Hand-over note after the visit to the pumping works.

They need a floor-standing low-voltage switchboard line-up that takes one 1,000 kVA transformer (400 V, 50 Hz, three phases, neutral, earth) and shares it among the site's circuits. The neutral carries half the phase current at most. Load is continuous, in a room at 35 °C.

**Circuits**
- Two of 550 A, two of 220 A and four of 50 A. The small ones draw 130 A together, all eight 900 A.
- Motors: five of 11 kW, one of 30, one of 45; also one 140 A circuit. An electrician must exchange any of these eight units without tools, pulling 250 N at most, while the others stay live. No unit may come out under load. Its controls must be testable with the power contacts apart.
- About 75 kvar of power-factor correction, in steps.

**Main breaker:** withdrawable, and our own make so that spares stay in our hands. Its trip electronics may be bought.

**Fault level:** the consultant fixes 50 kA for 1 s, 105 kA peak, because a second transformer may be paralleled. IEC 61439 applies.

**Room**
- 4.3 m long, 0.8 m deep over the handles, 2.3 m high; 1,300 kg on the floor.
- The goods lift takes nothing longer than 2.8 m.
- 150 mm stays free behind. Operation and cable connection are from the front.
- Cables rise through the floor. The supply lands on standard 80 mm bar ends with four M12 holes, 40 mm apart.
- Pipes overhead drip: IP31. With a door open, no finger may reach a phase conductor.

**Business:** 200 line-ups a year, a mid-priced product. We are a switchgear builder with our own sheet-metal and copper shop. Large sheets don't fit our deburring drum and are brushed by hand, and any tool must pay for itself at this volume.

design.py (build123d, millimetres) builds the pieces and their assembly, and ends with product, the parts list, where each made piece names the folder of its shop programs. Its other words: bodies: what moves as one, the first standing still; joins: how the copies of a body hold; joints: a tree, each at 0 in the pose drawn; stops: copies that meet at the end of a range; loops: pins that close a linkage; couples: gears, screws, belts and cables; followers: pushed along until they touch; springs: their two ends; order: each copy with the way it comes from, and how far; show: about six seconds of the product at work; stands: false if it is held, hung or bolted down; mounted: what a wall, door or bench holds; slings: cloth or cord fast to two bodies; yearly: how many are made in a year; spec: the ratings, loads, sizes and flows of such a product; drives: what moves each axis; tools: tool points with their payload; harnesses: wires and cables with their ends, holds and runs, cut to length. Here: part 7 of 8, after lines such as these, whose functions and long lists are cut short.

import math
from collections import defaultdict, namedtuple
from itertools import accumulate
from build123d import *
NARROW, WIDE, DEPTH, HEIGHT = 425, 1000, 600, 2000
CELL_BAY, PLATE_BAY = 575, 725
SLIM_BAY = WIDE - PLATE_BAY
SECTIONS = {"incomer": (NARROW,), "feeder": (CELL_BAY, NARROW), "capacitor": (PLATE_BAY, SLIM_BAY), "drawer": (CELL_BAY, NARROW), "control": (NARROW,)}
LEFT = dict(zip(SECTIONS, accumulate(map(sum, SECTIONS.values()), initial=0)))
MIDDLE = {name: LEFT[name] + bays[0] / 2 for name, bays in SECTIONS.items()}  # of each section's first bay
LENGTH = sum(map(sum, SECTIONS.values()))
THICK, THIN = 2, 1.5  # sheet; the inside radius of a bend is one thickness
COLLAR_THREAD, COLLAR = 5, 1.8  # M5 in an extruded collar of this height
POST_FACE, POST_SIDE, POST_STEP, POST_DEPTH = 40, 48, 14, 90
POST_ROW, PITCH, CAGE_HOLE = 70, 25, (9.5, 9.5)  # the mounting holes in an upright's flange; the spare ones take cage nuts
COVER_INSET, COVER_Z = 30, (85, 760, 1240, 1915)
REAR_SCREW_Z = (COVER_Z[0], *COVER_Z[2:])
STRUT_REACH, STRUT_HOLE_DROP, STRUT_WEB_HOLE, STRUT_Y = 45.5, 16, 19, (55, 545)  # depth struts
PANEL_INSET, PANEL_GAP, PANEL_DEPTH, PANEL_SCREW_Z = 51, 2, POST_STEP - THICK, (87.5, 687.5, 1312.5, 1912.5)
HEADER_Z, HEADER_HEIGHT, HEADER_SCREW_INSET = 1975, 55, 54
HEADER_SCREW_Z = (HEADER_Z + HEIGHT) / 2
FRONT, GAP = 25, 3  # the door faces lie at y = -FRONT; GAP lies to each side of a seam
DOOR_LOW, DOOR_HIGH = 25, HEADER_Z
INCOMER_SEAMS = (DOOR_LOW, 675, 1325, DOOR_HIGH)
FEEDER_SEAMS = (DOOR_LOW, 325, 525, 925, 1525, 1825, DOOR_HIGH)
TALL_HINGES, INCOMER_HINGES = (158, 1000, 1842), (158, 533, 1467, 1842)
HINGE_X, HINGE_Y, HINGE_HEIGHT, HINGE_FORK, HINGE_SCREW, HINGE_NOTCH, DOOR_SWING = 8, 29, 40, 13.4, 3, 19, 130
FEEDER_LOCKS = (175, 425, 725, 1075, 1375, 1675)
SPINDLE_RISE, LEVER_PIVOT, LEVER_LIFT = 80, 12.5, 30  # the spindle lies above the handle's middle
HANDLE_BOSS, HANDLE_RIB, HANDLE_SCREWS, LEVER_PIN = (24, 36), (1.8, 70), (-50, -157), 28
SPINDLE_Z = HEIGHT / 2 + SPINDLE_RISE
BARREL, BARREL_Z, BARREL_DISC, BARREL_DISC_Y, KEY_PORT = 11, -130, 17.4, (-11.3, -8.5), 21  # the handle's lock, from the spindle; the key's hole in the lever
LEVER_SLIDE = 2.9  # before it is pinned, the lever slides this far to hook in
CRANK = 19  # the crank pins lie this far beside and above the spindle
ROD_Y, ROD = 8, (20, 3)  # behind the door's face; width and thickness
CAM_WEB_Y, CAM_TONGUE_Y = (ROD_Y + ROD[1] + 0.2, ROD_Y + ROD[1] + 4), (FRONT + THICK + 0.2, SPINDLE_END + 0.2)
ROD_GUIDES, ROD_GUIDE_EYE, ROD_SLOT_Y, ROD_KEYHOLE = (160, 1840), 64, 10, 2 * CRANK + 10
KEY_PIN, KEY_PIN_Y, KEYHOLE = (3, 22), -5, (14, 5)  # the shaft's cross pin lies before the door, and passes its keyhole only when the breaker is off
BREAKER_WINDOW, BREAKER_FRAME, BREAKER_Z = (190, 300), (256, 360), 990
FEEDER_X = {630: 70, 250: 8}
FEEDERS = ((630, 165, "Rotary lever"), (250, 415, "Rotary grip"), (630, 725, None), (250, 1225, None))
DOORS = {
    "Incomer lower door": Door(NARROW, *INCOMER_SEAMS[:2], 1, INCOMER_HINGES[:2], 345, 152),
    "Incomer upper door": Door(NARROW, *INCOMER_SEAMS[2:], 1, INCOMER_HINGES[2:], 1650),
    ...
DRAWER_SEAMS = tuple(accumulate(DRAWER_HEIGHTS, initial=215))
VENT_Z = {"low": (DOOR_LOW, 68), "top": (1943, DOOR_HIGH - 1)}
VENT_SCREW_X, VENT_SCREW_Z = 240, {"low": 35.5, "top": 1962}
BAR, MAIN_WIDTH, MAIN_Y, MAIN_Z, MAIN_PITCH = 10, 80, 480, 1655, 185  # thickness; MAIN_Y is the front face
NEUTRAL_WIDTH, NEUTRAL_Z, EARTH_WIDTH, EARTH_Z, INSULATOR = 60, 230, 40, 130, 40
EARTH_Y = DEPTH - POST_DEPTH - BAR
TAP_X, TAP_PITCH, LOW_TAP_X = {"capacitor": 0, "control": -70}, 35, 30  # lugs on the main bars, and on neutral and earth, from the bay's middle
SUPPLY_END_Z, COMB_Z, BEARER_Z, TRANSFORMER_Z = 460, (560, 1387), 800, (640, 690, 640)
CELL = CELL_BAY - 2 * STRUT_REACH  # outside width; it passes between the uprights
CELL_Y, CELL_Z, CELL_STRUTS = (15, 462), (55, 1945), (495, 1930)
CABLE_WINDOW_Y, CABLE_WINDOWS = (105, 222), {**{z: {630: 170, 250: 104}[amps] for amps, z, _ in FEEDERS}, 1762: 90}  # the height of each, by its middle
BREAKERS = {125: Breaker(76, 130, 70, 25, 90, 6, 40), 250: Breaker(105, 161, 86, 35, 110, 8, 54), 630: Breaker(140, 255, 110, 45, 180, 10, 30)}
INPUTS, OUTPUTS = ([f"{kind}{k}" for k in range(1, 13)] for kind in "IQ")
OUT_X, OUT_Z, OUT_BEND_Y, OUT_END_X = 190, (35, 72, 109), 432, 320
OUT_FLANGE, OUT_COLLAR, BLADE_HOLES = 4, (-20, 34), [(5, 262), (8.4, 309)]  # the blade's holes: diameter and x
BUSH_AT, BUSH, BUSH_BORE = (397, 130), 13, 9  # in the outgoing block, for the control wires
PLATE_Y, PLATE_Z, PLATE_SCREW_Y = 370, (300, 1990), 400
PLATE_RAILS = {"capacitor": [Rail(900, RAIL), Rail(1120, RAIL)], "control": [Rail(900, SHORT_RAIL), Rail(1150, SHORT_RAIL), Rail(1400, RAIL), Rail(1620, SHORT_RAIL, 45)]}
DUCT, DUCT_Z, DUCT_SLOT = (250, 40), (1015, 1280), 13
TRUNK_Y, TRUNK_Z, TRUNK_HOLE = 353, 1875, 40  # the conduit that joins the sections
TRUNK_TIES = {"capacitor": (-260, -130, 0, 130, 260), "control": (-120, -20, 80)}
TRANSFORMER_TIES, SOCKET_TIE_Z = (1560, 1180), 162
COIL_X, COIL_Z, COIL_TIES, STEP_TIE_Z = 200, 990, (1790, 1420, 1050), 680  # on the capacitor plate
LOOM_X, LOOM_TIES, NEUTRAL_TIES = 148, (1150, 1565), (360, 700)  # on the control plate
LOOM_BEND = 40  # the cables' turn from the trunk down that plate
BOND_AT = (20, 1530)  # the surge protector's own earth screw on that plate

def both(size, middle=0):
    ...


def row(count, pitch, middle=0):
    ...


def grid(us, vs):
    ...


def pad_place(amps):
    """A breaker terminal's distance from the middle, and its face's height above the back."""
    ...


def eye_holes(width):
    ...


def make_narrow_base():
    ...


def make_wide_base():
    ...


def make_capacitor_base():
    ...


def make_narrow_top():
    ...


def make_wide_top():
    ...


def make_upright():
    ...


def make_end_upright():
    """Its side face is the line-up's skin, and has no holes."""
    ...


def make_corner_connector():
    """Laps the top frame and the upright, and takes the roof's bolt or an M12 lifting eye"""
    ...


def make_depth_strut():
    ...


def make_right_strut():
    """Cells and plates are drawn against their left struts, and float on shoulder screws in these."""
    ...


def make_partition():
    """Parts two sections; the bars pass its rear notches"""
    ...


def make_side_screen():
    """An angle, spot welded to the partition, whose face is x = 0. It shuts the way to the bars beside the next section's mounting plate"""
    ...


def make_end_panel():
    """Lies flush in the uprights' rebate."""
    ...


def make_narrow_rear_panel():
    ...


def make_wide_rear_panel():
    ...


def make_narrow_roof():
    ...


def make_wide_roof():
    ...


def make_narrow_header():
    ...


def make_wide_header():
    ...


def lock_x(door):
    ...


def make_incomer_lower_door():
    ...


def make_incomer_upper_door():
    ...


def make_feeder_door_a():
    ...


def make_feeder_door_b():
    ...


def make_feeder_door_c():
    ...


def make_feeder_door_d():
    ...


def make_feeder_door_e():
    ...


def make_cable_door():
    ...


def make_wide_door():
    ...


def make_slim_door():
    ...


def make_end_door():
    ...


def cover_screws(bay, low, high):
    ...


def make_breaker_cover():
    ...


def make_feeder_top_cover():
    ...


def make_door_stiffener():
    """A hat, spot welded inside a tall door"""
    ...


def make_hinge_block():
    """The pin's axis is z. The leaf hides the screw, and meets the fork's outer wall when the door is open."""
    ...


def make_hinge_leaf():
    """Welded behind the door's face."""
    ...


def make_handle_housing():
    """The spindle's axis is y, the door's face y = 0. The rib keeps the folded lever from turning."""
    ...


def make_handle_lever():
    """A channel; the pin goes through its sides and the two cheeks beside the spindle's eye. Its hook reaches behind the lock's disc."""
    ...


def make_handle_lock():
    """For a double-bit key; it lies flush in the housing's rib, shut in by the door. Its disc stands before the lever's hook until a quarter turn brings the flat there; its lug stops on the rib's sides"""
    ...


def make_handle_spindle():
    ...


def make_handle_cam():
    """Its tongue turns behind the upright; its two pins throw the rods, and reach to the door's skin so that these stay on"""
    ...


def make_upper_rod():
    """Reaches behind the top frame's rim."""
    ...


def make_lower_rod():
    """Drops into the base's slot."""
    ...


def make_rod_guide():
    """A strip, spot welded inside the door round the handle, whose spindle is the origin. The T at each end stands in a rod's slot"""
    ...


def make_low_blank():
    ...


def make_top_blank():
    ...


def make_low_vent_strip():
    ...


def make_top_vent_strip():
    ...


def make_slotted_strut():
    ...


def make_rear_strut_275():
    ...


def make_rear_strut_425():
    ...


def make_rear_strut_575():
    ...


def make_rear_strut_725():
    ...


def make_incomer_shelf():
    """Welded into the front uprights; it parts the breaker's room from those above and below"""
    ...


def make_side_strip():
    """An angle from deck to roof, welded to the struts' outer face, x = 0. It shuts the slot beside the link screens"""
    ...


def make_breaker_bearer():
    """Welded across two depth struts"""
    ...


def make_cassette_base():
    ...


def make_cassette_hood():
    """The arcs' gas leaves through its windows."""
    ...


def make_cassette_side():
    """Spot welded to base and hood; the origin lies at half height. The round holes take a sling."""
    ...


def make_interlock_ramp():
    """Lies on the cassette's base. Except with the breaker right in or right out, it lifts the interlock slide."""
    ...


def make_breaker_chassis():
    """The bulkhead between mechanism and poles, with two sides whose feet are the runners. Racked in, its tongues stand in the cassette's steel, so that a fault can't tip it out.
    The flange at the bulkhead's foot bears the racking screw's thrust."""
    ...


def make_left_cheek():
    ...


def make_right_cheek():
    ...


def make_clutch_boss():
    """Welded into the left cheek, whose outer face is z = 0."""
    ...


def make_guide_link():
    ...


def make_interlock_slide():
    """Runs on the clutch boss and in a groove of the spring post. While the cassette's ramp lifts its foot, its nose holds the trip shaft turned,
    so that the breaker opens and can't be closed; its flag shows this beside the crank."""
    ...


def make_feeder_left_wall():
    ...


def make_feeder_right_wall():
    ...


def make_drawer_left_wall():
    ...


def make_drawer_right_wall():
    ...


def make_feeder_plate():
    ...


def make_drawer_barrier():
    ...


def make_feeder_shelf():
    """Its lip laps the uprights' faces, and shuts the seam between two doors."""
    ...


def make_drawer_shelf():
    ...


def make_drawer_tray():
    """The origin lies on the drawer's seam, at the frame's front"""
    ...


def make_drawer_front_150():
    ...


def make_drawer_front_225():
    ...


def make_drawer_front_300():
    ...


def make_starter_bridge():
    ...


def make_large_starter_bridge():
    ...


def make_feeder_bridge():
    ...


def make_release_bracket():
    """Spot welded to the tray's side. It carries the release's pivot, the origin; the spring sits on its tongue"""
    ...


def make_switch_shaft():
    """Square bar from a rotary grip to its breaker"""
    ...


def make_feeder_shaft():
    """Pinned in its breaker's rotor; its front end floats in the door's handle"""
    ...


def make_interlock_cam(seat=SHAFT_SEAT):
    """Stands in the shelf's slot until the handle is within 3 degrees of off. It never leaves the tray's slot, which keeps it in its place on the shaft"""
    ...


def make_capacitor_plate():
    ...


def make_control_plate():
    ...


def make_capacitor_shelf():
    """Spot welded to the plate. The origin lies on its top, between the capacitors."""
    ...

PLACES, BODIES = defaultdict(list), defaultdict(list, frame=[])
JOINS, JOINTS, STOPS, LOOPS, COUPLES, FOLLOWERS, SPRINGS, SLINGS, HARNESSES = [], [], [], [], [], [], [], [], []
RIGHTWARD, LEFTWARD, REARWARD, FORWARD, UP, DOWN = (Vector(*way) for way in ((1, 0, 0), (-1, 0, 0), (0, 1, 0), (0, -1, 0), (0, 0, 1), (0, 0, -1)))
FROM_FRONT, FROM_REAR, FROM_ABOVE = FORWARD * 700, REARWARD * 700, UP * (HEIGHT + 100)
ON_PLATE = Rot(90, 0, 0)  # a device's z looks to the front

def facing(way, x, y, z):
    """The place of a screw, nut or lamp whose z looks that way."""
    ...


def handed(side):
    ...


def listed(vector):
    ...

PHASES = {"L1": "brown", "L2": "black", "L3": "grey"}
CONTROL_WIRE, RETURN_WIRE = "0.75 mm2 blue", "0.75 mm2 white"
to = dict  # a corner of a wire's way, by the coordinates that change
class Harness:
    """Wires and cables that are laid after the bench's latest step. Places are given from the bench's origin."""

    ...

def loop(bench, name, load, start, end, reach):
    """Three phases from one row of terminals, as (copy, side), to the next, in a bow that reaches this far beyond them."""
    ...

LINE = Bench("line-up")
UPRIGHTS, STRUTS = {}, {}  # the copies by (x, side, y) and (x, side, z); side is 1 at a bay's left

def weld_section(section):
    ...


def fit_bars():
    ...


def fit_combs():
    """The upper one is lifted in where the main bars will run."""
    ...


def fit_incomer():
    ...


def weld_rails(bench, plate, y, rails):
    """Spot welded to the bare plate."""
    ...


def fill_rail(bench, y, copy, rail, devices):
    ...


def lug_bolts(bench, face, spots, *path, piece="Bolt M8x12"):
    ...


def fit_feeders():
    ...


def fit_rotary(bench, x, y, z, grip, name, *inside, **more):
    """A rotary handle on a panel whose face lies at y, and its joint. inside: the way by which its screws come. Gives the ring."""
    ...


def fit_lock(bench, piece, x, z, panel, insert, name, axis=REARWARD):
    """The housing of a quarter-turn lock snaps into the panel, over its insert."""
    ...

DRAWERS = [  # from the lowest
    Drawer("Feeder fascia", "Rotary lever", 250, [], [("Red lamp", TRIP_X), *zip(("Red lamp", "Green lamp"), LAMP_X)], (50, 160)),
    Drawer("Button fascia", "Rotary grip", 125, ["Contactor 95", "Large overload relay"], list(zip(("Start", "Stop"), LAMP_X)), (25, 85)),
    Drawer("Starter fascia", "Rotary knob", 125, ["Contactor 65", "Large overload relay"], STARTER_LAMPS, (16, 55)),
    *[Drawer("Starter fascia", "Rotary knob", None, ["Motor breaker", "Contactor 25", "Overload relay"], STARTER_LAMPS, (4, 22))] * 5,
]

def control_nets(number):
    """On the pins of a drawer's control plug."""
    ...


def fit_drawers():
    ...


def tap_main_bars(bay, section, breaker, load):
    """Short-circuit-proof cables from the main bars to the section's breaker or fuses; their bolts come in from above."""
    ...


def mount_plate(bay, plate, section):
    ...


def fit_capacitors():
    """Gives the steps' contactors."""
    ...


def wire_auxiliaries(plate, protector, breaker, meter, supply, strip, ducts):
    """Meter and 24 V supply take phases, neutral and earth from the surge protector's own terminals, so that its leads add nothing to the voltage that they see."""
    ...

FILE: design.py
def bond_protector(plate, protector):
    """The surge current goes straight into the plate, and so into the frame."""
    spot = Vector(BOND_AT[0], PLATE_Y, BOND_AT[1])
    lug_bolts(plate, FORWARD, [spot], FROM_FRONT, piece="Earth screw")
    harness = Harness(plate, "surge earth")
    terminal, lug = harness.terminals(protector, "top", "PE"), harness.lug("Control plate-1", spot, FORWARD, DOWN, 16, COLLAR_THREAD)
    harness.run(terminal, terminal.at + UP * 22, lug.at + DOWN * 38, lug)
    harness.wire("PE", "16 mm2 green-yellow", 0, terminal.pins["PE"], lug.pins["1"])


def wire_meter(plate, tester, meter):
    """The test block shorts the transformers before it parts them from the meter, and earths their common return."""
    harness = Harness(plate, "meter currents")
    upper, lower = harness.terminals(tester, "bottom"), harness.terminals(meter, "top")
    harness.run(upper, upper.at + DOWN * 35, lower.at + UP * 45, lower)
    for net, colour, pin in zip(("M1", "M2", "M3", "M RETURN"), (*PHASES.values(), "blue"), lower.pins):
        harness.wire(net, "2.5 mm2 " + colour, 5, upper.pins[pin], lower.pins[pin])


def tap_low_bars(bay, strip):
    spots = (LOW_TAP_X, MAIN_Y, NEUTRAL_Z), (LOW_TAP_X, EARTH_Y, EARTH_Z)
    lug_bolts(bay, FORWARD, spots[:1], FROM_FRONT)
    lug_bolts(bay, FORWARD, spots[1:], FROM_FRONT, piece="Earth bolt")
    harness, y = Harness(bay, "neutral and earth"), PLATE_Y - 7
    lugs = [harness.lug(f"{bar} bar long-1", spot, FORWARD, UP, 16) for bar, spot in zip(("Neutral", "Earth"), spots)]
    ties, rails = [harness.hold((LOW_TAP_X, y, z), UP, "Control plate-1") for z in NEUTRAL_TIES], harness.terminals(strip, "bottom", "N3 PE1")
    for lug in lugs:
        harness.run(lug, to(z=lug.at.Z + 50), ties[0], cover="sleeve")
    harness.run(*ties, to(z=NEUTRAL_TIES[1] + 40), to(x=rails.at.X, y=rails.at.Y, z=rails.at.Z - 45), rails, cover="ties")
    harness.wire("N", "16 mm2 blue", 1, lugs[0].pins["1"], rails.pins["N3"])
    harness.wire("PE", "16 mm2 green-yellow", 0, lugs[1].pins["1"], rails.pins["PE1"])


def round_strut(z, x, back_to):
    """The corners by which wires on their way down pass a depth strut."""
    return [to(z=z + 80), to(x=x, z=z + 30), to(z=z - 35), to(x=back_to, z=z - 85)]


def lead_to_transformers(harness, mouth, start, links):
    """The cable goes down the incomer's partition; its cores pass along the transformers' rear. Its ties are looped in while the section is still empty."""
    ends = [harness.terminals(f"Current transformer-{k}", "rear") for k in (3, 2, 1)]
    x, lane = NARROW - STRUT_REACH - 6.5, ends[0].at + REARWARD * 25
    upper, lower = (harness.hold((NARROW - POST_STEP - 5, TRUNK_Y, z), DOWN, "Partition-1", after="Cable flange-1") for z in TRANSFORMER_TIES)
    strut = harness.hold((x, TRUNK_Y, BEARER_Z - STRUT_HOLE_DROP), DOWN, STRUTS[NARROW, -1, BEARER_Z], after="Cable flange-1")
    strip = harness.strip(strut.at + DOWN * 25, DOWN)
    harness.run(mouth, to(x=x), to(z=TRUNK_Z - 70), upper.at + UP * 70, upper, *round_strut(COMB_Z[1], x, lower.at.X), lower, lower.at + DOWN * 70, strut.at + UP * 70, strut, strip, dressed=False)
    harness.spur([strip, strip.at + DOWN * 30, to(y=lane.Y), to(z=lane.Z)], lane, LEFTWARD, ends, bend=20, cover="ties")
    cores = [(f"I{k}", colour, 5, links.pins[f"I{k}"], end.pins["S1"]) for k, (end, colour) in enumerate(zip(ends, PHASES.values()), 1)]
    harness.cable(2.5, start, strip, [*cores, ("I RETURN", "blue", 5, links.pins["S2"], *(end.pins["S2"] for end in ends[::-1]))])


def lead_to_steps(harness, fork, start, outputs, contactors):
    """The cable goes down the capacitor plate; its cores pass along the contactors' coil terminals."""
    ends = [harness.terminals(contactor, "coil") for contactor in contactors]
    ties = [harness.hold((MIDDLE["capacitor"] + COIL_X, PLATE_Y - 4.5, z), DOWN, "Capacitor plate-1") for z in COIL_TIES]
    strip = harness.run(fork, to(x=ties[0].at.X), to(y=ties[0].at.Y, z=TRUNK_Z - 70), *ties, harness.strip(ties[-1].at + DOWN * 20, DOWN), dressed=False)
    harness.spur([strip, strip.at + DOWN * 10, to(y=ends[0].at.Y, z=COIL_Z)], (0, ends[0].at.Y, COIL_Z), LEFTWARD, ends, cover="ties")
    cores = [(f"STEP{k}", "black", 0.3, outputs.pins[pin], end.pins["A1"]) for k, (end, pin) in enumerate(zip(ends, OUTPUTS[-len(ends):]), 1)]
    harness.cable(0.75, start, strip, [*cores, ("0V", "black", 1.2, outputs.pins["M"], *(end.pins["A2"] for end in ends[::-1]))])


def lead_to_sockets(harness, fork, start, rails, outputs, inputs):
    """The cable ends at the top of the drawers' cable way; its cores go down round the lower strut, and through each outgoing block's bush."""
    x = MIDDLE["drawer"] + CELL / 2 + 6.5
    ties = [harness.hold((x, TRUNK_Y, seam + SOCKET_TIE_Z), DOWN, "Drawer right wall-1") for seam in DRAWER_SEAMS[:-1]]
    strip = harness.run(fork, to(x=x + 45), to(x=x, z=TRUNK_Z - 45), ties[-1], harness.strip(ties[-1].at + DOWN * 12, DOWN), dressed=False)
    ends = [harness.terminals(socket := f"Control socket-{number}", "top", "1 2 3 4", after=socket) for number in range(1, len(ties) + 1)]
    stops = [*ties[:-1], strip]
    for lower, upper in zip(stops, stops[1:]):
        harness.run(upper, *round_strut(CELL_STRUTS[0], x + 36, x) * (lower.at.Z < CELL_STRUTS[0]), lower, cover="ties")
    for stop, seam, end in zip(stops, DRAWER_SEAMS, ends):
        harness.run(stop, to(z=seam + BUSH_AT[1]), to(x=x + 45), to(y=BUSH_AT[0]), to(x=end.at.X), end, cover="sleeve")
    cores = [(control_nets(1)[pin], "black", 2, rails.pins[rail], *(end.pins[pin] for end in ends[::-1])) for pin, rail in (("1", "P3"), ("2", "M3"))]
    for number, (end, run, on) in enumerate(zip(ends, OUTPUTS, INPUTS), 1):
        cores += [(control_nets(number)[pin], "black", amps, first, end.pins[pin]) for pin, amps, first in (("3", 0.3, outputs.pins[run]), ("4", 0.01, inputs.pins[on]))]
    harness.cable(0.75, start, strip, cores)


def wire_signals(meter, tester, controller, supply, strip, ducts, contactors):
    """Three cables in one conduit along the top of the line-up join the control section to the drawers, the capacitor steps and the current transformers."""
    harness, x, y = Harness(LINE, "signals"), MIDDLE["control"], PLATE_Y - 42
    bank, panel = ([harness.hold((MIDDLE[section] + at, TRUNK_Y, TRUNK_Z), RIGHTWARD, section.capitalize() + " plate-1") for at in ties] for section, ties in TRUNK_TIES.items())
    mouth, fork = (harness.hold((at, TRUNK_Y, TRUNK_Z), RIGHTWARD) for at in (NARROW - POST_STEP, MIDDLE["drawer"] + CELL / 2 + 80))
    harness.run(mouth, *bank, fork, *panel, cover="conduit 25", dressed=False)

    currents, earth, link = harness.terminals(tester, "top", "I1 I2 I3 S2"), harness.terminals(tester, "top", "PE"), harness.terminals(meter, "bottom", "A B")
    inputs, outputs = harness.terminals(controller, "top", " ".join(["A", "B", *INPUTS[:len(DRAWERS)]])), harness.terminals(controller, "bottom")
    volts, rails = harness.terminals(supply, "bottom"), harness.terminals(strip, "top", "PE3 P1 P2 P3 M1 M2 M3")
    (lower, upper), (low, high) = (harness.hold((x + LOOM_X, PLATE_Y - off, z), DOWN, "Control plate-1") for z, off in zip(LOOM_TIES, (8, 11))), DUCT_Z
    split, to_transformers = harness.hold((x + LOOM_X, y, high + 35), DOWN), harness.strip(currents.at + UP * 35, DOWN)
    to_steps, to_drawers = (harness.strip(split.at + UP * rise, DOWN) for rise in (60, 30))
    harness.run(panel[-1], to(x=upper.at.X - LOOM_BEND), to(x=upper.at.X, z=TRUNK_Z - LOOM_BEND), upper.at + UP * 60, upper, upper.at + DOWN * 40, split.at + UP * 130, to_steps, to_drawers, cover="ties", dressed=False)
    harness.run(to_drawers, split, to(z=high - 30), lower.at + UP * 40, lower, cover="ties")
    harness.run(panel[1], to(x=currents.at.X), to_transformers.at + UP * 40, to_transformers, dressed=False)
    harness.run(earth, earth.at + UP * 25, to(x=upper.at.X - 40), upper.at + UP * 30, upper)
    harness.run(to_transformers, currents)
    harness.duct([split, to(z=high)], ducts[1], (x, y, high), LEFTWARD, [link, inputs])
    harness.duct([lower, lower.at + DOWN * 40, to(y=y, z=low + 40), to(z=low)], ducts[0], (x, y, low), LEFTWARD, [volts, rails, outputs])

    lead_to_transformers(harness, mouth, to_transformers, currents)
    lead_to_steps(harness, bank[-1], to_steps, outputs, contactors)
    lead_to_sockets(harness, fork, to_drawers, rails, outputs, inputs)
    harness.wire("PE", "2.5 mm2 green-yellow", 0, earth.pins["PE"], rails.pins["PE3"])
    for pin, colour in zip("AB", ("violet", "orange")):
        harness.wire("RS485 " + pin, "0.5 mm2 " + colour, 0.05, link.pins[pin], inputs.pins[pin])
    for net, pin, size in (("+24V", "P", CONTROL_WIRE), ("0V", "M", RETURN_WIRE)):
        harness.wire(net, size, 4, volts.pins[pin], rails.pins[pin + "1"])
        harness.wire(net, size, 3, rails.pins[pin + "2"], outputs.pins[pin])


def fit_plates():
    contactors = fit_capacitors()
    bay = LINE.at(MIDDLE["control"])
    plate = bay.aside("control plate")
    rails = weld_rails(plate, plate.put("Control plate", Pos(0, PLATE_Y, 0)), PLATE_Y, PLATE_RAILS["control"])
    rows = ["Terminal strip"], ["Controller", "Control supply"], ["Fuse holder", "Surge protector", "Control breaker", "Energy meter"], ["Test block"]
    (strip,), (controller, supply), (main, protector, breaker, meter), (tester,) = (fill_rail(plate, PLATE_Y, *rail) for rail in zip(rails, PLATE_RAILS["control"], rows))
    ducts = plate.put_all("Wire duct", [Pos(0, PLATE_Y, z) * ON_PLATE for z in DUCT_Z], FROM_FRONT, snap=["Control plate-1"])
    loop(plate, "surge protector", (10, 1), (main, "bottom"), (protector, "bottom", "L1 L2 L3"), 35)
    loop(plate, "control breaker", (10, 1), (protector, "top", "L1 L2 L3"), (breaker, "top"), 65)
    bond_protector(plate, protector)
    wire_auxiliaries(plate, protector, breaker, meter, supply, strip, ducts)
    wire_meter(plate, tester, meter)
    mount_plate(bay, plate, "control")
    tap_main_bars(bay, "control", main, (25, 1))
    tap_low_bars(bay, strip)
    wire_signals(meter, tester, controller, supply, strip, ducts, contactors)


def fit_terminal_covers():
    for k, (seam, drawer) in enumerate(zip(DRAWER_SEAMS, DRAWERS), 1):
        piece = "Large terminal cover" if drawer.amps == 250 else "Terminal cover"
        LINE.at(MIDDLE["drawer"], z=seam).put(piece, Pos(CELL / 2 + OUT_FLANGE, OUT_BEND_Y, OUT_Z[1]), RIGHTWARD * 130, FROM_FRONT, snap=[f"Outgoing block-{k}"])


def fit_blanks():
    column = LINE.at(MIDDLE["drawer"])
    for end, low in (("low", DOOR_LOW), ("top", DRAWER_SEAMS[-1] + 1)):
        column.put(end.capitalize() + " blank", Pos(0, 0, low), FROM_FRONT)
        column.put(end.capitalize() + " vent strip", Pos(0, -FRONT, sum(VENT_Z[end]) / 2), FROM_FRONT)
        column.fasten("Cover screw", FORWARD, [(x, -FRONT, VENT_SCREW_Z[end]) for x in both(2 * VENT_SCREW_X)], draw=150)


def fit_gasket(piece, left, bay, side=1):
    return LINE.put(piece, Pos(left + bay / 2, 0, HEIGHT / 2) * handed(side), FROM_FRONT, glue=[UPRIGHTS[left, 1, 0], UPRIGHTS[left + bay, -1, 0]])


def couple_feeder(door, feeder, x, z, grip, inside):
    """The handle's socket turns the breaker's shaft, whose cross pin keeps the door shut until it is off."""
    body = feeder + " shaft"
    _, shaft, _ = BODIES[body]
    door.put("Interlock pin", Pos(x, KEY_PIN_Y - FRONT, z - KEY_PIN[1] / 2), UP * KEY_PIN[1], FORWARD * 100, body=body, press=[shaft])
    ring = fit_rotary(door, x, -FRONT, z, grip, feeder + " switch", RIGHTWARD * 120, REARWARD * 80, *inside, holds_by="hand")
    FOLLOWERS.append({"joint": body, "between": [shaft, ring], "pushed": True})


def fit_handle_housing(door, name):
    """With its lock, on the bench."""
    unit = door.aside(name + " handle housing")
    housing = unit.put("Handle housing", Pos())
    barrel = unit.put("Handle lock", Pos(0, 0, BARREL_Z), REARWARD * 40, body=name + " lock")
    door.take(unit, FORWARD * 60)
    door.fasten("Moulding screw", REARWARD, [(0, THICK, z) for z in HANDLE_SCREWS], draw=60)
    return housing, barrel

def fit_handle(door, name, housing, barrel):
    """The spindle goes into its cam; the lever is hooked behind the lock, then pinned."""
    key, lift, turn = (f"{name} {part}" for part in ("lock", "lever", "handle"))
    spindle = door.put("Handle spindle", Pos(), FORWARD * 100, body=turn)
    lever = door.put("Handle lever", Pos(), DOWN * LEVER_SLIDE, FORWARD * 60, body=lift)
    door.put("Lever pin", facing(RIGHTWARD, -LEVER_PIN / 2, -LEVER_PIVOT, 0), RIGHTWARD * 40, FORWARD * 100, body=turn, press=[spindle])
    door.joint(key, "hinge", name, (0, -LEVER_PIVOT, BARREL_Z), REARWARD, (0, 90), [(barrel, housing)] * 2, holds_by=[barrel, housing])
    door.joint(turn, "hinge", name, (0, 0, 0), REARWARD, (0, 90), [(spindle, housing)] * 2, after={key: 90, lift: LEVER_LIFT}, holds_by="hand")
    door.joint(lift, "hinge", turn, (0, -LEVER_PIVOT, 0), LEFTWARD, (0, LEVER_LIFT), [(lever, housing)] * 2, after={key: 90}, holds_by="hand")


def hang_door(piece, name, left, seal, inside):
    """inside: the way by which the lock's inner parts come, once the door hangs."""
    door = DOORS[piece]
    hung = LINE.at(left + door.bay / 2, body=name)
    bench, x, pivot = hung.aside(name), lock_x(door), -door.side * (door.bay / 2 - HINGE_X)
    leaf = bench.put(piece, Pos(0, -FRONT, (door.low + door.high) / 2))
    hinges = [Pos(pivot, -HINGE_Y, z) * handed(door.side) for z in door.hinges]
    leaves = bench.put_all("Hinge leaf", hinges, REARWARD * 60, weld=[leaf])
    tall, first, after = door.hinges == TALL_HINGES, len(JOINTS), {}
    if tall and door.bay > SLIM_BAY:
        bench.put_all("Door stiffener", [Pos(at, THICK - FRONT, SPINDLE_Z) for at in row(1 + (door.bay == PLATE_BAY), 340, -door.side * 20)], REARWARD * 60, weld=[leaf])
    if tall:
        bench.put("Rod guide", Pos(x, THICK - FRONT, SPINDLE_Z), REARWARD * 60, weld=[leaf])
    if door.handle:
        z, turn = door.handle + SPINDLE_RISE, name + " handle"
        at, housing = Pos(x, -FRONT, z), fit_handle_housing(bench.at(x, -FRONT, z), name)
        after = {name + " lock": 90, name + " lever": LEVER_LIFT, turn: 90}
    locks = {f"feeder lock {k + 1}": z for k, z in enumerate(FEEDER_LOCKS) if not door.handle and door.low < z < door.high}
    after.update(dict.fromkeys(locks, 90))
    switched = {f"feeder {k}": (FEEDER_X[amps], z_grip, grip) for k, (amps, z_grip, grip) in enumerate(FEEDERS, 1) if grip and locks and door.low < z_grip < door.high}
    after.update({feeder + " switch": 90 for feeder in switched})
    blocks = hung.put_all("Hinge block", hinges, FROM_FRONT, body="frame")
    hung.fasten("Frame screw", FORWARD, [(pivot + door.side * HINGE_SCREW, -4, z) for z in door.hinges], draw=150, body="frame")
    hung.take(bench, RIGHTWARD * door.side * 2, FROM_FRONT, turn={"at": hung.point(pivot, -HINGE_Y, 0), "axis": listed(DOWN * door.side), "angle": 20})
    for block_copy, z_hinge in zip(blocks, door.hinges):
        hung.put("Hinge pin", Pos(pivot, -HINGE_Y, z_hinge - HINGE_HEIGHT / 2), UP * (HINGE_HEIGHT + 2), FORWARD * 100, body="frame", press=[block_copy])
    hung.joint(name, "hinge", "frame", (pivot, -HINGE_Y, door.hinges[0]), DOWN * door.side, (0, DOOR_SWING), [(leaf, seal), (leaves[0], blocks[0])], after=after)
    JOINTS.insert(first, JOINTS.pop())
    for feeder, rotary in switched.items():
        couple_feeder(hung, feeder, *rotary, inside)
    for lock, z_lock in locks.items():
        window = next(at for at in CABLE_WINDOWS if door.low < at < door.high)
        insert, opened = hung.copy("Lock insert", Pos(x, -FRONT, z_lock), lock), {"at": hung.point(x, 0, z_lock), "axis": listed(REARWARD), "angle": 90}
        hung.step([insert], LEFTWARD * 3.5, REARWARD * 136, UP * (window + 19 - z_lock), *inside, turn=opened)
        fit_lock(hung, "Door lock", x, z_lock, leaf, insert, lock)
    if tall:
        for rod, way, guide in zip(("Lower rod", "Upper rod"), (-1, 1), ROD_GUIDES):
            body = f"{name} {rod.lower()}"
            hung.put(rod, at * handed(way), DOWN * way * ROD_KEYHOLE, REARWARD * 10, LEFTWARD * door.side * 60, *inside, body=body)
            hung.joint(body, "hinge", turn, (x + way * CRANK, ROD_Y + 1.5 - FRONT, z + way * CRANK), REARWARD, ())
            LOOPS.append({"between": [body, name], "type": "slot", "at": hung.point(x, ROD_Y + 1.5 - FRONT, guide), "axis": [0, 1, 0], "along": [0, 0, 1]})
    if door.handle:
        hung.put("Handle cam", at * handed(door.side), REARWARD * 9, LEFTWARD * door.side * 50, *inside, body=turn)
        fit_handle(hung.at(x, -FRONT, z), name, *housing)
        hung.fasten("Cam screw", REARWARD, [(x, CAM_TONGUE_Y[1] - FRONT, z)], LEFTWARD * door.side * 60, *inside, body=turn)


def fit_doors():
    through_roof = (REARWARD * 120, FROM_ABOVE)
    seal = fit_gasket("Incomer gasket", 0, NARROW)
    for piece in ("Incomer lower door", "Incomer upper door"):
        hang_door(piece, piece.lower(), 0, seal, (REARWARD * 120, LEFTWARD * NARROW))
    seal = fit_gasket("Feeder gasket", LEFT["feeder"], CELL_BAY)
    for k, letter in enumerate("ABCDE", 1):
        hang_door("Feeder door " + letter, f"feeder door {k}", LEFT["feeder"], seal, (RIGHTWARD * 250, FROM_FRONT))
    for piece, name, left in (("Cable door", "feeder cable door", LEFT["feeder"] + CELL_BAY), ("Wide door", "wide door", LEFT["capacitor"]), ("Slim door", "slim door", LEFT["capacitor"] + PLATE_BAY), ("Cable door", "drawer cable door", LEFT["drawer"] + CELL_BAY), ("End door", "end door", LEFT["control"])):
        door = DOORS[piece]
        hang_door(piece, name, left, fit_gasket(f"Door gasket {door.bay}", left, door.bay, door.side), through_roof)
    for piece, section, (low, high) in (("Breaker cover", "incomer", INCOMER_SEAMS[1:3]), ("Feeder top cover", "feeder", FEEDER_SEAMS[-2:])):
        bay = LINE.at(MIDDLE[section], -FRONT)
        cover = bay.aside(piece.lower())
        sheet = cover.put(piece, Pos(0, 0, (low + high) / 2))
        if section == "incomer":
            cover.put("Breaker frame", Pos(0, 0, BREAKER_Z), FORWARD * 50, snap=[sheet])
        bay.take(cover, FROM_FRONT)
        bay.fasten("Cover screw", FORWARD, [(x, 0, (low + high) / 2 + z) for x, z in cover_screws(SECTIONS[section][0], low, high)], draw=150)


def close_up():
    for section, left in LEFT.items():
        width = sum(SECTIONS[section])
        size, middle = "Narrow" if width == NARROW else "Wide", LINE.at(left + width / 2)
        middle.put(size + " header", Pos(0, 0, HEADER_Z), FROM_FRONT)
        for side, x in ((1, 0), (-1, LENGTH)):
            if x in (left, left + width):
                LINE.put("Header cap", Pos(x, -FRONT / 2, HEADER_SCREW_Z) * handed(side), UP * 100)
        for side in (1, -1):
            middle.fasten("Frame screw", REARWARD, [(side * (width / 2 - HEADER_SCREW_INSET), THICK, HEADER_SCREW_Z)], LEFTWARD * side * 40, UP * 60, draw=110)
        middle.put(size + " roof", Pos(0, DEPTH / 2, HEIGHT), UP * 100)
        middle.fasten("Roof bolt", UP, [(x, DEPTH / 2 + y, HEIGHT + THIN) for x, y in eye_holes(width)], draw=60)
        middle.put(size + " rear panel", Pos(0, DEPTH, HEIGHT / 2), REARWARD * 50)
        middle.fasten("Frame screw", REARWARD, [(x, DEPTH + THIN, z) for x, z in grid(both(width - 2 * COVER_INSET), REAR_SCREW_Z)])
    for side, x in ((1, 0), (-1, LENGTH)):
        LINE.put("End panel", Pos(x, DEPTH / 2, HEIGHT / 2) * handed(side), LEFTWARD * side * 50)
        LINE.fasten("Panel screw", LEFTWARD * side, [(x, y, z) for y, z in grid((POST_ROW, DEPTH - POST_ROW), PANEL_SCREW_Z)], draw=30)


for each_section in SECTIONS:
    weld_section(each_section)
for stage in (fit_combs, fit_bars, fit_incomer, fit_feeders, fit_drawers, fit_plates, fit_terminal_covers, fit_blanks, fit_doors, close_up):
    stage()


def copies(piece, shape):
    return [place * shape for place in PLACES[piece]]


# ---------------------------------------------------------------- parts list

LIGHT_GREY, BLUE, BROWN = "#e4e6ec", "#0a7fd0", "#8a3324"


def made(material, finish, *names, **more):
    return {name: {"folder": name.lower().replace(" ", "_"), "material": material, "finish": finish, **more} for name in names}


def bought(what, material, finish, grams, *threads):
    return {"bought": what, "material": material, "finish": finish, "grams": grams, **({"threads": list(threads)} if threads else {})}


def thread(male, d, pitch, start, end):
    return {"male": male, "d": d, "pitch": pitch, "from": list(start), "to": list(end)}


def shank(d, pitch, start, end):
    return thread(True, d, pitch, (0, 0, start), (0, 0, end))


def pad_threads(amps):
    b, (reach, high) = BREAKERS[amps], pad_place(amps)
    return [thread(False, b.screw, {8: 1.25, 10: 1.5}[b.screw], (x, -reach, high), (x, -reach, high - b.screw - 4)) for x in row(3, b.pitch)]


UNITS = {  # bought as one, drawn in their fixed and moving parts
    "Trip unit": "electronic trip unit LSI for 1600 A sensors, self-powered, snap-in, with trip actuator",
    "Rotary breaker 630": "moulded-case breaker 3-pole 630 A 50 kA with rotary drive and covered tunnel terminals for 2 x 240 mm2",
    "Rotary breaker 250": "moulded-case breaker 3-pole 250 A 50 kA with rotary drive and covered tunnel terminals for 185 mm2",
    "Toggle breaker 630": "moulded-case breaker 3-pole 630 A 50 kA with covered tunnel terminals for 2 x 240 mm2",
    "Toggle breaker 250": "moulded-case breaker 3-pole 250 A 50 kA with covered tunnel terminals for 185 mm2",
    "Drawer breaker 250": "moulded-case breaker 3-pole 250 A 50 kA, adjustable, with rotary drive, tunnel terminals and signal contacts",
    "Drawer breaker 125": "moulded-case breaker 3-pole 125 A 50 kA, adjustable, with rotary drive, tunnel terminals and signal contacts",
    "Motor breaker": "motor circuit breaker 3-pole 25 A 50 kA with rotary drive, trip contact and 1 NO, spring clip for rail 35",
    "Start barrel": "snap-in push button 22 mm, momentary, flush, 1 NO",
    "Stop barrel": "snap-in push button 22 mm, momentary, flush, 1 NC",
    "Door lock": "snap-in quarter-turn cam lock 22 mm, double bit, cam 47",
}
PIECES = {
    **made(
        "steel DC01", LIGHT_GREY + " paint", "Narrow base", "Wide base", "Capacitor base", "Narrow top", "Wide top", "Upright", "End upright", "Depth strut", "Right strut", "Slotted strut", "Breaker bearer", "Incomer shelf", "Side strip",
        "Rear strut 425", "Rear strut 575", "Rear strut 725", "Rear strut 275", "End panel", "Narrow rear panel", "Wide rear panel", "Narrow roof", "Wide roof", "Incomer lower door",
        "Incomer upper door", "Feeder door A", "Feeder door B", "Feeder door C", "Feeder door D", "Feeder door E", "Cable door", "Wide door", "Slim door", "End door", "Door stiffener", "Rod guide",
        "Breaker cover", "Feeder top cover", "Low blank", "Top blank", "Low vent strip", "Top vent strip", "Drawer front 300", "Drawer front 225", "Drawer front 150",
    ),
    **made("steel DC01", BLUE + " paint", "Narrow header", "Wide header"),
    **made("cast steel", LIGHT_GREY + " paint", "Corner connector"),
    **made("cast steel", "black paint", "Hinge leaf"),
    **made("alloy steel 42CrMo4", "zinc steel", "Handle spindle", "Handle cam"),
    **made("structural steel S355", "zinc steel", "Upper rod", "Lower rod"),
    **made("mild steel S235", "zinc steel", "Switch shaft", "Feeder shaft", "Interlock cam", "Left cheek", "Right cheek", "Clutch boss", "Guide link", "Interlock slide", "Interlock ramp"),
    **made(
        "galvanised steel DX51D", "zinc steel", "Partition", "Side screen", "Capacitor plate", "Control plate", "Capacitor shelf", "Feeder left wall", "Feeder right wall",
        "Feeder plate", "Feeder shelf", "Drawer left wall", "Drawer right wall", "Drawer barrier", "Drawer shelf", "Drawer tray", "Starter bridge", "Large starter bridge", "Feeder bridge",
        "Release bracket", "Cassette base", "Cassette side", "Cassette hood", "Breaker chassis",
    ),
    **made("zinc", "black paint", "Hinge block", "Handle lock"),
    **made("PA6-GF30", "black plastic", "Handle housing", "Handle lever", "Rotary plate", "Rotary knob", "Rotary grip", "Rotary lever", "Release lever"),
    **made("PA6-GF30", "light grey plastic", "Rotary ring"),
    **made("acetal (POM)", "black plastic", "Header cap", "Guide rail", "Cassette rail"),
    **made("PC-ABS V0", LIGHT_GREY + " plastic", "Starter fascia", "Button fascia", "Feeder fascia"),
    **made("PA6-GF30 V0", "dark grey plastic", "Contact block", "Outgoing block"),
    **made("PC V0", "#c0281e plastic", "Shutter", "Cassette shutter"),
    **made("PC V0", "clear", "Bar screen 425", "Bar screen 275", "Joint screen", "Lower link screen", "Upper link screen"),
    **made("PC V0", "clear", "Joint cover", "Link cover 630", "Link cover 250", "Terminal cover", "Large terminal cover"),
    **made("SMC", BROWN + " plastic", "Riser support", "Riser brace", "Riser foot", "Crossbar", "Chute case"),
    **made("GPO-3 laminate", BROWN + " plastic", "Link comb"),
    **made(
        "copper ETP", "copper", "Main bar L1 short", "Main bar L2 short", "Main bar L3 short", "Neutral bar short", "Earth bar short", "Main bar L1 long", "Main bar L2 long", "Main bar L3 long",
        "Neutral bar long", "Earth bar long",
    ),
    **made("copper ETP hard", "copper", "Feeder riser", "Drawer riser"),
    **made(
        "copper ETP", "tin", "Incomer link L3", "Incomer link L2", "Incomer link L1", "Feeder link 630 L1", "Feeder link 630 L2", "Feeder link 630 L3", "Feeder link 250 L1", "Feeder link 250 L2",
        "Feeder link 250 L3", "Main joint plate", "Neutral joint plate", "Earth joint plate", "Riser link", "Supply link",
    ),
    **made("copper ETP", "silver", "Outgoing blade", "Cassette terminal", "Lower conductor", "Upper conductor", "Fixed contact", "Main finger"),
    **made("copper CuCr1Zr", "silver", "Contact clamp"),
    **made("copper CuCr1Zr", "tin", "Earth contact", flexible=True),
    **made("copper CuCr1Zr", "tin", "Breaker earth contact"),
    **made("spring steel", "spring steel", "Release spring", "Shutter spring", "Drawer shutter spring", "Contact spring", "Opening spring", "Closing spring", "Latch spring", "Lever spring"),
    **made("foam", "black rubber", "Incomer gasket", "Feeder gasket", "Door gasket 425", "Door gasket 725", "Door gasket 275"),
    **made("wear steel 450 HB", "blackened steel", "Drive arm"),
    **made("steel DC01", "nickel", "Splitter plate", "Runner plate"),
    **made("steel C45", "zinc steel", "Spring post"),
    **made("steel C45", "blackened steel", "Racking screw", threads=[shank(16, 2, 180, 278)]),
    **made("bronze CuSn12", "bronze", "Racking nut", threads=[thread(False, 16, 2, (0, -12.5, 0), (0, 12.5, 0))]),
    **made("hardened shaft steel", "steel", "Camshaft"),
    **made("case-hardening steel 16MnCr5", "blackened steel", "Cam roller"),
    **made("alloy steel 42CrMo4", "blackened steel", "Closing cam", "Spring crank", "Stop disc", "Hatchet", "Trip shaft", "Close latch"),
    **made("aluminium A356", "#33403e paint", "Charging lever"),
    **made("silver contact AgNi", "silver", "Fixed tip", "Finger tip"),
    **made("tungsten-copper contact", "silver", "Arc runner", "Arcing finger"),
    **made("SMC", "dark grey plastic", "Cassette back", "Front housing", "Rear housing"),
    **made("PC-ABS V0", "#3c4544 plastic", "Breaker fascia"),
    **made("PC-ABS V0", "grey plastic", "Breaker button"),
    **made("PA12", "white plastic", "Position flag", "Spring flag"),
    "Finger cluster": bought("finger cluster 1600 A, spring clip for bars 60 x 15, with snap-in retaining pawls", "silver-plated copper", "silver", 420),
    "Current sensor": bought("current sensor 1600 A for the trip unit, potted", "PC V0 with iron and copper", "black plastic", 190),
    "Roller clutch": bought("drawn cup roller clutch with bearings HFL1626", "steel", "steel", 24),
    "Trip unit": bought(UNITS["Trip unit"], "PC V0", "#5c5e60 plastic", 280),
    "Trip plunger": bought(UNITS["Trip unit"], "steel", "zinc steel", 3),
    "Rating plate": bought("self-adhesive rating plate 172 x 40", "PC V0", "white plastic", 8),
    "Circuit tag": bought("self-adhesive tag 72 x 16", "PC V0", "white plastic", 2),
    "Knee pin": bought("hardened dowel pin ISO 8734 8 x 25", "hardened steel", "steel", 10),
    "Finger pin": bought("hardened dowel pin ISO 8734 8 x 60", "hardened steel", "steel", 24),
    "Pole shunt": bought("flat woven copper braid 48 x 20 in five strands, 1600 A, with press-welded ends", "copper", "copper", 520),
    "Housing screw": bought("socket head screw M6 x 130, 8.8, with captive washer", "steel", "zinc steel", 33, shank(6, 1, -104.4, -128.4)),
    "Lug pin": bought("coiled spring pin ISO 8748 8 x 18", "spring steel", "blackened steel", 4.6),
    "Hub pin": bought("coiled spring pin ISO 8748 5 x 24", "spring steel", "blackened steel", 2.4),
    "Anchor pin": bought("coiled spring pin ISO 8748 4 x 55", "spring steel", "blackened steel", 3.5),
    "Flag pin": bought("coiled spring pin ISO 8748 5 x 50", "spring steel", "blackened steel", 5),
    "Breaker frame": bought("snap-in door escutcheon for the air circuit breaker", "PC V0", "black plastic", 180),
    "Rotary breaker 630": bought(UNITS["Rotary breaker 630"], "BMC", "dark grey plastic", 3800),
    "Rotary breaker 630 pads": bought(UNITS["Rotary breaker 630"], "silver-plated copper", "silver", 124, *pad_threads(630)),
    "Rotary breaker 630 rotor": bought(UNITS["Rotary breaker 630"], "PA6-GF30 V0", "black plastic", 12),
    "Rotary breaker 250": bought(UNITS["Rotary breaker 250"], "BMC", "dark grey plastic", 1555),
    "Rotary breaker 250 pads": bought(UNITS["Rotary breaker 250"], "silver-plated copper", "silver", 62, *pad_threads(250)),
    "Rotary breaker 250 rotor": bought(UNITS["Rotary breaker 250"], "PA6-GF30 V0", "black plastic", 12),
    "Toggle breaker 630": bought(UNITS["Toggle breaker 630"], "BMC", "dark grey plastic", 3550),
    "Toggle breaker 630 pads": bought(UNITS["Toggle breaker 630"], "silver-plated copper", "silver", 124, *pad_threads(630)),
    "Toggle breaker 250": bought(UNITS["Toggle breaker 250"], "BMC", "dark grey plastic", 1305),
    "Toggle breaker 250 pads": bought(UNITS["Toggle breaker 250"], "silver-plated copper", "silver", 62, *pad_threads(250)),
    "Drawer breaker 250": bought(UNITS["Drawer breaker 250"], "BMC", "dark grey plastic", 1555),
    "Drawer breaker 250 rotor": bought(UNITS["Drawer breaker 250"], "PA6-GF30 V0", "black plastic", 12),
    "Drawer breaker 125": bought(UNITS["Drawer breaker 125"], "BMC", "dark grey plastic", 862),
    "Drawer breaker 125 rotor": bought(UNITS["Drawer breaker 125"], "PA6-GF30 V0", "black plastic", 12),
    "Capacitor breaker 250": bought("moulded-case breaker 3-pole 250 A 50 kA, set to 200 A, with tunnel terminals above and four-way distribution terminals below", "BMC", "dark grey plastic", 1305),
    "Motor breaker": bought(UNITS["Motor breaker"], "PA6-GF30 V0", "light grey plastic", 450),
    "Motor breaker rotor": bought(UNITS["Motor breaker"], "PA6-GF30 V0", "black plastic", 12),
    "Contactor 25": bought("contactor with push-in terminals, three poles, 25 A, 1 NO and 1 NC, coil 24 V DC, spring clip for rail 35", "PA6-GF30 V0", "light grey plastic", 254),
    "Contactor 65": bought("contactor 3-pole 65 A, coil 24 V DC, spring clip for rail 35", "PA6-GF30 V0", "light grey plastic", 556),
    "Contactor 95": bought("compact contactor, three poles, 95 A, 1 NO and 1 NC, coil 24 V DC, spring clip for rail 35", "PA6-GF30 V0", "light grey plastic", 1013),
    "Capacitor contactor": bought("capacitor contactor 3-pole 33 kvar 48 A (AC-6b), with early-make contacts and pre-charge resistors, coil 24 V DC, spring clip for rail 35", "PA6-GF30 V0", "light grey plastic", 680),
    "Fuse holder": bought("modular fuse disconnector, three poles, with links 10 x 38 gG 32 A, 400 V 100 kA, spring clip for rail 35", "PA6-GF30 V0", "light grey plastic", 190),
    "Fuse switch": bought("fuse switch-disconnector NH000 3-pole, with links gG 160 A, 400 V 120 kA, and covered box terminals 50 mm2", "PA6-GF30 V0", "light grey plastic", 900),
    "Test block": bought("test terminal block for three current transformers, 6 mm2 30 A, with shorting slides and earth link, spring clip for rail 35", "PA6-GF30 V0", "light grey plastic", 140),
    "Overload relay": bought("electronic overload relay 3-pole 6 to 25 A, spring clip for rail 35", "PA6-GF30 V0", "light grey plastic", 250),
    "Large overload relay": bought("electronic overload relay 3-pole 20 to 100 A, spring clip for rail 35", "PA6-GF30 V0", "light grey plastic", 420),
    "Control breaker": bought("modular breaker, three poles, C6, 400 V 25 kA, with toggle, spring clip for rail 35", "PA6-GF30 V0", "light grey plastic", 204),
    "Comb busbar": bought("insulated comb busbar 3-phase 35 mm2, 12 pins at 17.8, with 160 A feed terminals", "PC-ABS V0 with copper", "light grey plastic", 340),
    "Miniature breaker": bought("modular breaker, three poles, C63, 400 V 25 kA, with toggle, spring clip for rail 35", "PA6-GF30 V0", "light grey plastic", 204),
    "Surge protector": bought("surge protector type 2 4-pole 40 kA, with double terminals for through wiring, spring clip for rail 35", "PA6-GF30 V0", "light grey plastic", 300),
    "Energy meter": bought("energy meter 3-phase for 5 A transformers with RS-485, spring clip for rail 35", "PA6-GF30 V0", "light grey plastic", 308),
    "Control supply": bought("rail power supply 24 V 5 A 120 W, spring clip for rail 35", "PA6-GF30 V0", "light grey plastic", 432),
    "Controller": bought("PLC module 24 V 12 in 12 out with RS-485, spring clip for rail 35", "PA6-GF30 V0", "light grey plastic", 599),
    "Terminal strip": bought("rail terminal block 12 ways 16 mm2 76 A, bridged in threes", "PA6-GF30 V0", "light grey plastic", 310),
    "Device rail": bought("slotted DIN rail 35 x 7.5, 300 long", "galvanised steel", "zinc steel", 93),
    "Short device rail": bought("slotted DIN rail 35 x 7.5, 175 long", "galvanised steel", "zinc steel", 54),
    "End clamp": bought("screw end clamp for DIN rail 35, 9.5 wide", "PA6-GF30 V0", "light grey plastic", 12),
    "Wire duct": bought("slotted wiring duct 40 x 60 x 250, with its two snap-in rivets", "PVC", "grey plastic", 70),
    "Capacitor": bought("power capacitor 3-phase 25 kvar 440 V, can 116 x 200", "aluminium", "aluminium", 2200, shank(12, 1.75, 0, -18)),
    "Current transformer": bought("current transformer 1600/5, window 80.5 x 10.5, with bar clamp", "PC V0 with iron and copper", "black plastic", 750),
    "Main support": bought("busbar support 3-pole, 185 centres, with M8 press nuts", "SMC", BROWN + " plastic", 520, *(thread(False, 8, 1.25, (0, 0, z), (0, 10, z)) for z in row(3, MAIN_PITCH))),
    "Neutral insulator": bought("busbar insulator 40 high M8", "BMC with brass inserts", "red plastic", 79, thread(False, 8, 1.25, (0, 0, 0), (0, 0, 14)), thread(False, 8, 1.25, (0, 0, 40), (0, 0, 26))),
    "Cable flange": bought("membrane cable flange 265 x 320, snap-in, 9 entries for cables to 65 across and 14 to 28", "TPE", "grey rubber", 1000),
    "Control plug": bought("sliding control plug 6-pole 10 A, snap-in", "PA6-GF30 V0", "grey plastic", 60),
    "Control socket": bought("sliding control socket 6-pole 10 A, snap-in, floating", "PA6-GF30 V0", "grey plastic", 60),
    "Amber lamp": bought("snap-in pilot light 22 mm, LED, 24 V, amber", "PC", "#d9c24a plastic", 17),
    "Green lamp": bought("snap-in pilot light 22 mm, LED, 24 V, green", "PC", "#2f7a52 plastic", 17),
    "Red lamp": bought("snap-in pilot light 22 mm, LED, 24 V, red", "PC", "#a82a34 plastic", 17),
    "Start barrel": bought(UNITS["Start barrel"], "PA6", "black plastic", 25),
    "Start button": bought(UNITS["Start barrel"], "PC", "green plastic", 3),
    "Stop barrel": bought(UNITS["Stop barrel"], "PA6", "black plastic", 25),
    "Stop button": bought(UNITS["Stop barrel"], "PC", "red plastic", 3),
    "Door lock": bought(UNITS["Door lock"], "zinc", "black paint", 35),
    "Drawer lock": bought(UNITS["Door lock"], "zinc", "chrome", 35),
    "Lock insert": bought(UNITS["Door lock"], "zinc", "dark grey paint", 47),
    "Panel screw": bought("thread-forming shoulder screw 5.5, shoulder 8 x 12", "steel", "zinc steel", 9, shank(5.5, -1.8, -12, -20)),
    "Cover screw": bought("thread-forming shoulder screw 5.5, shoulder 8 x 25", "steel", "zinc steel", 14, shank(5.5, -1.8, -25, -33)),
    "Hinge pin": bought("coiled spring pin ISO 8750 4 x 40", "spring steel", "blackened steel", 2.5),
    "Lever pin": bought("coiled spring pin ISO 8750 4 x 28", "spring steel", "blackened steel", 1.7),
    "Interlock pin": bought("coiled spring pin ISO 8750 3 x 22", "spring steel", "blackened steel", 0.8),
    "Release pivot": bought("shoulder screw 6 x 10, M5, ISO 7379, 12.9", "steel", "blackened steel", 6, shank(5, 0.8, 0, -9.5)),
    "Flag pivot": bought("shoulder screw 6 x 16, M5, ISO 7379, 12.9", "steel", "blackened steel", 7, shank(5, 0.8, 0, -9.5)),
    "Bolt M8x12": bought("hexagon bolt M8 x 12, 8.8, with captive conical washer", "steel", "zinc steel", 14, shank(8, 1.25, 0, -12)),
    "Bolt M8x20": bought("hexagon bolt M8 x 20, 8.8, with captive conical washer", "steel", "zinc steel", 17, shank(8, 1.25, 0, -20)),
    "Bolt M8x25": bought("hexagon bolt M8 x 25, 8.8, with captive conical washer", "steel", "zinc steel", 19, shank(8, 1.25, 0, -25)),
    "Bolt M10x20": bought("hexagon bolt M10 x 20, 8.8, with captive conical washer", "steel", "zinc steel", 28, shank(10, 1.5, 0, -20)),
    "Bolt M12x25": bought("hexagon bolt M12 x 25, 8.8, with captive conical washer", "steel", "zinc steel", 46, shank(12, 1.75, 0, -25)),
    "Terminal screw 250": bought("socket head screw M8 x 20, 8.8, with captive conical washer", "steel", "zinc steel", 17, shank(8, 1.25, 0, -18)),
    "Terminal screw 630": bought("socket head screw M10 x 25, 8.8, with captive conical washer", "steel", "zinc steel", 32, shank(10, 1.5, 0, -23)),
    "Roof bolt": bought("hexagon bolt M12 x 20, 8.8, with captive sealing washer", "steel", "zinc steel", 41, shank(12, 1.75, 0, -20)),
    "Earth bolt": bought("hexagon earth bolt M8 x 12, 8.8, with captive toothed lock washer", "steel", "zinc steel", 14, shank(8, 1.25, 0, -12)),
    "Earth screw": bought("pan head earth screw M5 x 10, 8.8, with captive toothed lock washer", "steel", "zinc steel", 3.5, shank(5, 0.8, 0, -9)),
    "Nut M12": bought("hexagon nut M12 with captive conical washer", "steel", "zinc steel", 22, thread(False, 12, 1.75, (0, 0, 0), (0, 0, 12.8))),
    "Frame screw": {"bought": "TAPPING 5.5x13"},
    "Comb screw": {"bought": "TAPPING 5.5x32"},
    "Short screw": {"bought": "TAPPING 4.8x9.5"},
    "Moulding screw": {"bought": "TAPPING 4.8x13"},
    "Rotary screw": {"bought": "TAPPING 2.9x9.5"},
    "Support screw": {"bought": "TAPPING 8x16"},
    "Cam screw": {"bought": "ISO7045 M5x10"},
    "Chassis screw": {"bought": "ISO7045 M6x12"},
    "Ramp screw": {"bought": "ISO7045 M5x8"},
    "Breaker screw 125": {"bought": "ISO4762 M5x80"},
    "Breaker screw 250": {"bought": "ISO4762 M5x90"},
    "Breaker screw 630": {"bought": "ISO4762 M5x120"},
}

if __name__ == "__main__":
    assembly = Compound(children=[
        *copies("Narrow base", make_narrow_base()),  # Narrow base
        *copies("Wide base", make_wide_base()),  # Wide base
        *copies("Capacitor base", make_capacitor_base()),  # Capacitor base
        *copies("Narrow top", make_narrow_top()),  # Narrow top
        *copies("Wide top", make_wide_top()),  # Wide top
        *copies("Upright", make_upright()),  # Upright
        *copies("End upright", make_end_upright()),  # End upright
        *copies("Depth strut", make_depth_strut()),  # Depth strut
        *copies("Right strut", make_right_strut()),  # Right strut
        *copies("Slotted strut", make_slotted_strut()),  # Slotted strut
        *copies("Breaker bearer", make_breaker_bearer()),  # Breaker bearer
        *copies("Incomer shelf", make_incomer_shelf()),  # Incomer shelf
        *copies("Side strip", make_side_strip()),  # Side strip
        *copies("Rear strut 425", make_rear_strut_425()),  # Rear strut 425
        *copies("Rear strut 575", make_rear_strut_575()),  # Rear strut 575
        *copies("Rear strut 725", make_rear_strut_725()),  # Rear strut 725
        *copies("Rear strut 275", make_rear_strut_275()),  # Rear strut 275
        *copies("End panel", make_end_panel()),  # End panel
        *copies("Narrow rear panel", make_narrow_rear_panel()),  # Narrow rear panel
        *copies("Wide rear panel", make_wide_rear_panel()),  # Wide rear panel
        *copies("Narrow roof", make_narrow_roof()),  # Narrow roof
        *copies("Wide roof", make_wide_roof()),  # Wide roof
        *copies("Incomer lower door", make_incomer_lower_door()),  # Incomer lower door
        *copies("Incomer upper door", make_incomer_upper_door()),  # Incomer upper door
        *copies("Feeder door A", make_feeder_door_a()),  # Feeder door A
        *copies("Feeder door B", make_feeder_door_b()),  # Feeder door B
        *copies("Feeder door C", make_feeder_door_c()),  # Feeder door C
        *copies("Feeder door D", make_feeder_door_d()),  # Feeder door D
        *copies("Feeder door E", make_feeder_door_e()),  # Feeder door E
        *copies("Cable door", make_cable_door()),  # Cable door
        *copies("Wide door", make_wide_door()),  # Wide door
        *copies("Slim door", make_slim_door()),  # Slim door
        *copies("End door", make_end_door()),  # End door
        *copies("Door stiffener", make_door_stiffener()),  # Door stiffener
        *copies("Rod guide", make_rod_guide()),  # Rod guide
        *copies("Breaker cover", make_breaker_cover()),  # Breaker cover
        *copies("Feeder top cover", make_feeder_top_cover()),  # Feeder top cover
        *copies("Low blank", make_low_blank()),  # Low blank
        *copies("Top blank", make_top_blank()),  # Top blank
        *copies("Low vent strip", make_low_vent_strip()),  # Low vent strip
        *copies("Top vent strip", make_top_vent_strip()),  # Top vent strip
        *copies("Drawer front 300", make_drawer_front_300()),  # Drawer front 300
        *copies("Drawer front 225", make_drawer_front_225()),  # Drawer front 225
        *copies("Drawer front 150", make_drawer_front_150()),  # Drawer front 150
        *copies("Narrow header", make_narrow_header()),  # Narrow header
        *copies("Wide header", make_wide_header()),  # Wide header
        *copies("Corner connector", make_corner_connector()),  # Corner connector
        *copies("Hinge leaf", make_hinge_leaf()),  # Hinge leaf
        *copies("Handle spindle", make_handle_spindle()),  # Handle spindle
        *copies("Handle cam", make_handle_cam()),  # Handle cam
        *copies("Upper rod", make_upper_rod()),  # Upper rod
        *copies("Lower rod", make_lower_rod()),  # Lower rod
        *copies("Switch shaft", make_switch_shaft()),  # Switch shaft
        *copies("Feeder shaft", make_feeder_shaft()),  # Feeder shaft
        *copies("Interlock cam", make_interlock_cam()),  # Interlock cam
        *copies("Left cheek", make_left_cheek()),  # Left cheek
        *copies("Right cheek", make_right_cheek()),  # Right cheek
        *copies("Clutch boss", make_clutch_boss()),  # Clutch boss
        *copies("Guide link", make_guide_link()),  # Guide link
        *copies("Interlock slide", make_interlock_slide()),  # Interlock slide
        *copies("Interlock ramp", make_interlock_ramp()),  # Interlock ramp
        *copies("Partition", make_partition()),  # Partition
        *copies("Side screen", make_side_screen()),  # Side screen
        *copies("Capacitor plate", make_capacitor_plate()),  # Capacitor plate
        *copies("Control plate", make_control_plate()),  # Control plate
        *copies("Capacitor shelf", make_capacitor_shelf()),  # Capacitor shelf
        *copies("Feeder left wall", make_feeder_left_wall()),  # Feeder left wall
        *copies("Feeder right wall", make_feeder_right_wall()),  # Feeder right wall
        *copies("Feeder plate", make_feeder_plate()),  # Feeder plate
        *copies("Feeder shelf", make_feeder_shelf()),  # Feeder shelf
        *copies("Drawer left wall", make_drawer_left_wall()),  # Drawer left wall
        *copies("Drawer right wall", make_drawer_right_wall()),  # Drawer right wall
        *copies("Drawer barrier", make_drawer_barrier()),  # Drawer barrier
        *copies("Drawer shelf", make_drawer_shelf()),  # Drawer shelf
        *copies("Drawer tray", make_drawer_tray()),  # Drawer tray
        *copies("Starter bridge", make_starter_bridge()),  # Starter bridge
        *copies("Large starter bridge", make_large_starter_bridge()),  # Large starter bridge
        *copies("Feeder bridge", make_feeder_bridge()),  # Feeder bridge
        *copies("Release bracket", make_release_bracket()),  # Release bracket
        *copies("Cassette base", make_cassette_base()),  # Cassette base
        *copies("Cassette side", make_cassette_side()),  # Cassette side
        *copies("Cassette hood", make_cassette_hood()),  # Cassette hood
        *copies("Breaker chassis", make_breaker_chassis()),  # Breaker chassis
        *copies("Hinge block", make_hinge_block()),  # Hinge block
        *copies("Handle lock", make_handle_lock()),  # Handle lock
        *copies("Handle housing", make_handle_housing()),  # Handle housing
        *copies("Handle lever", make_handle_lever()),  # Handle lever
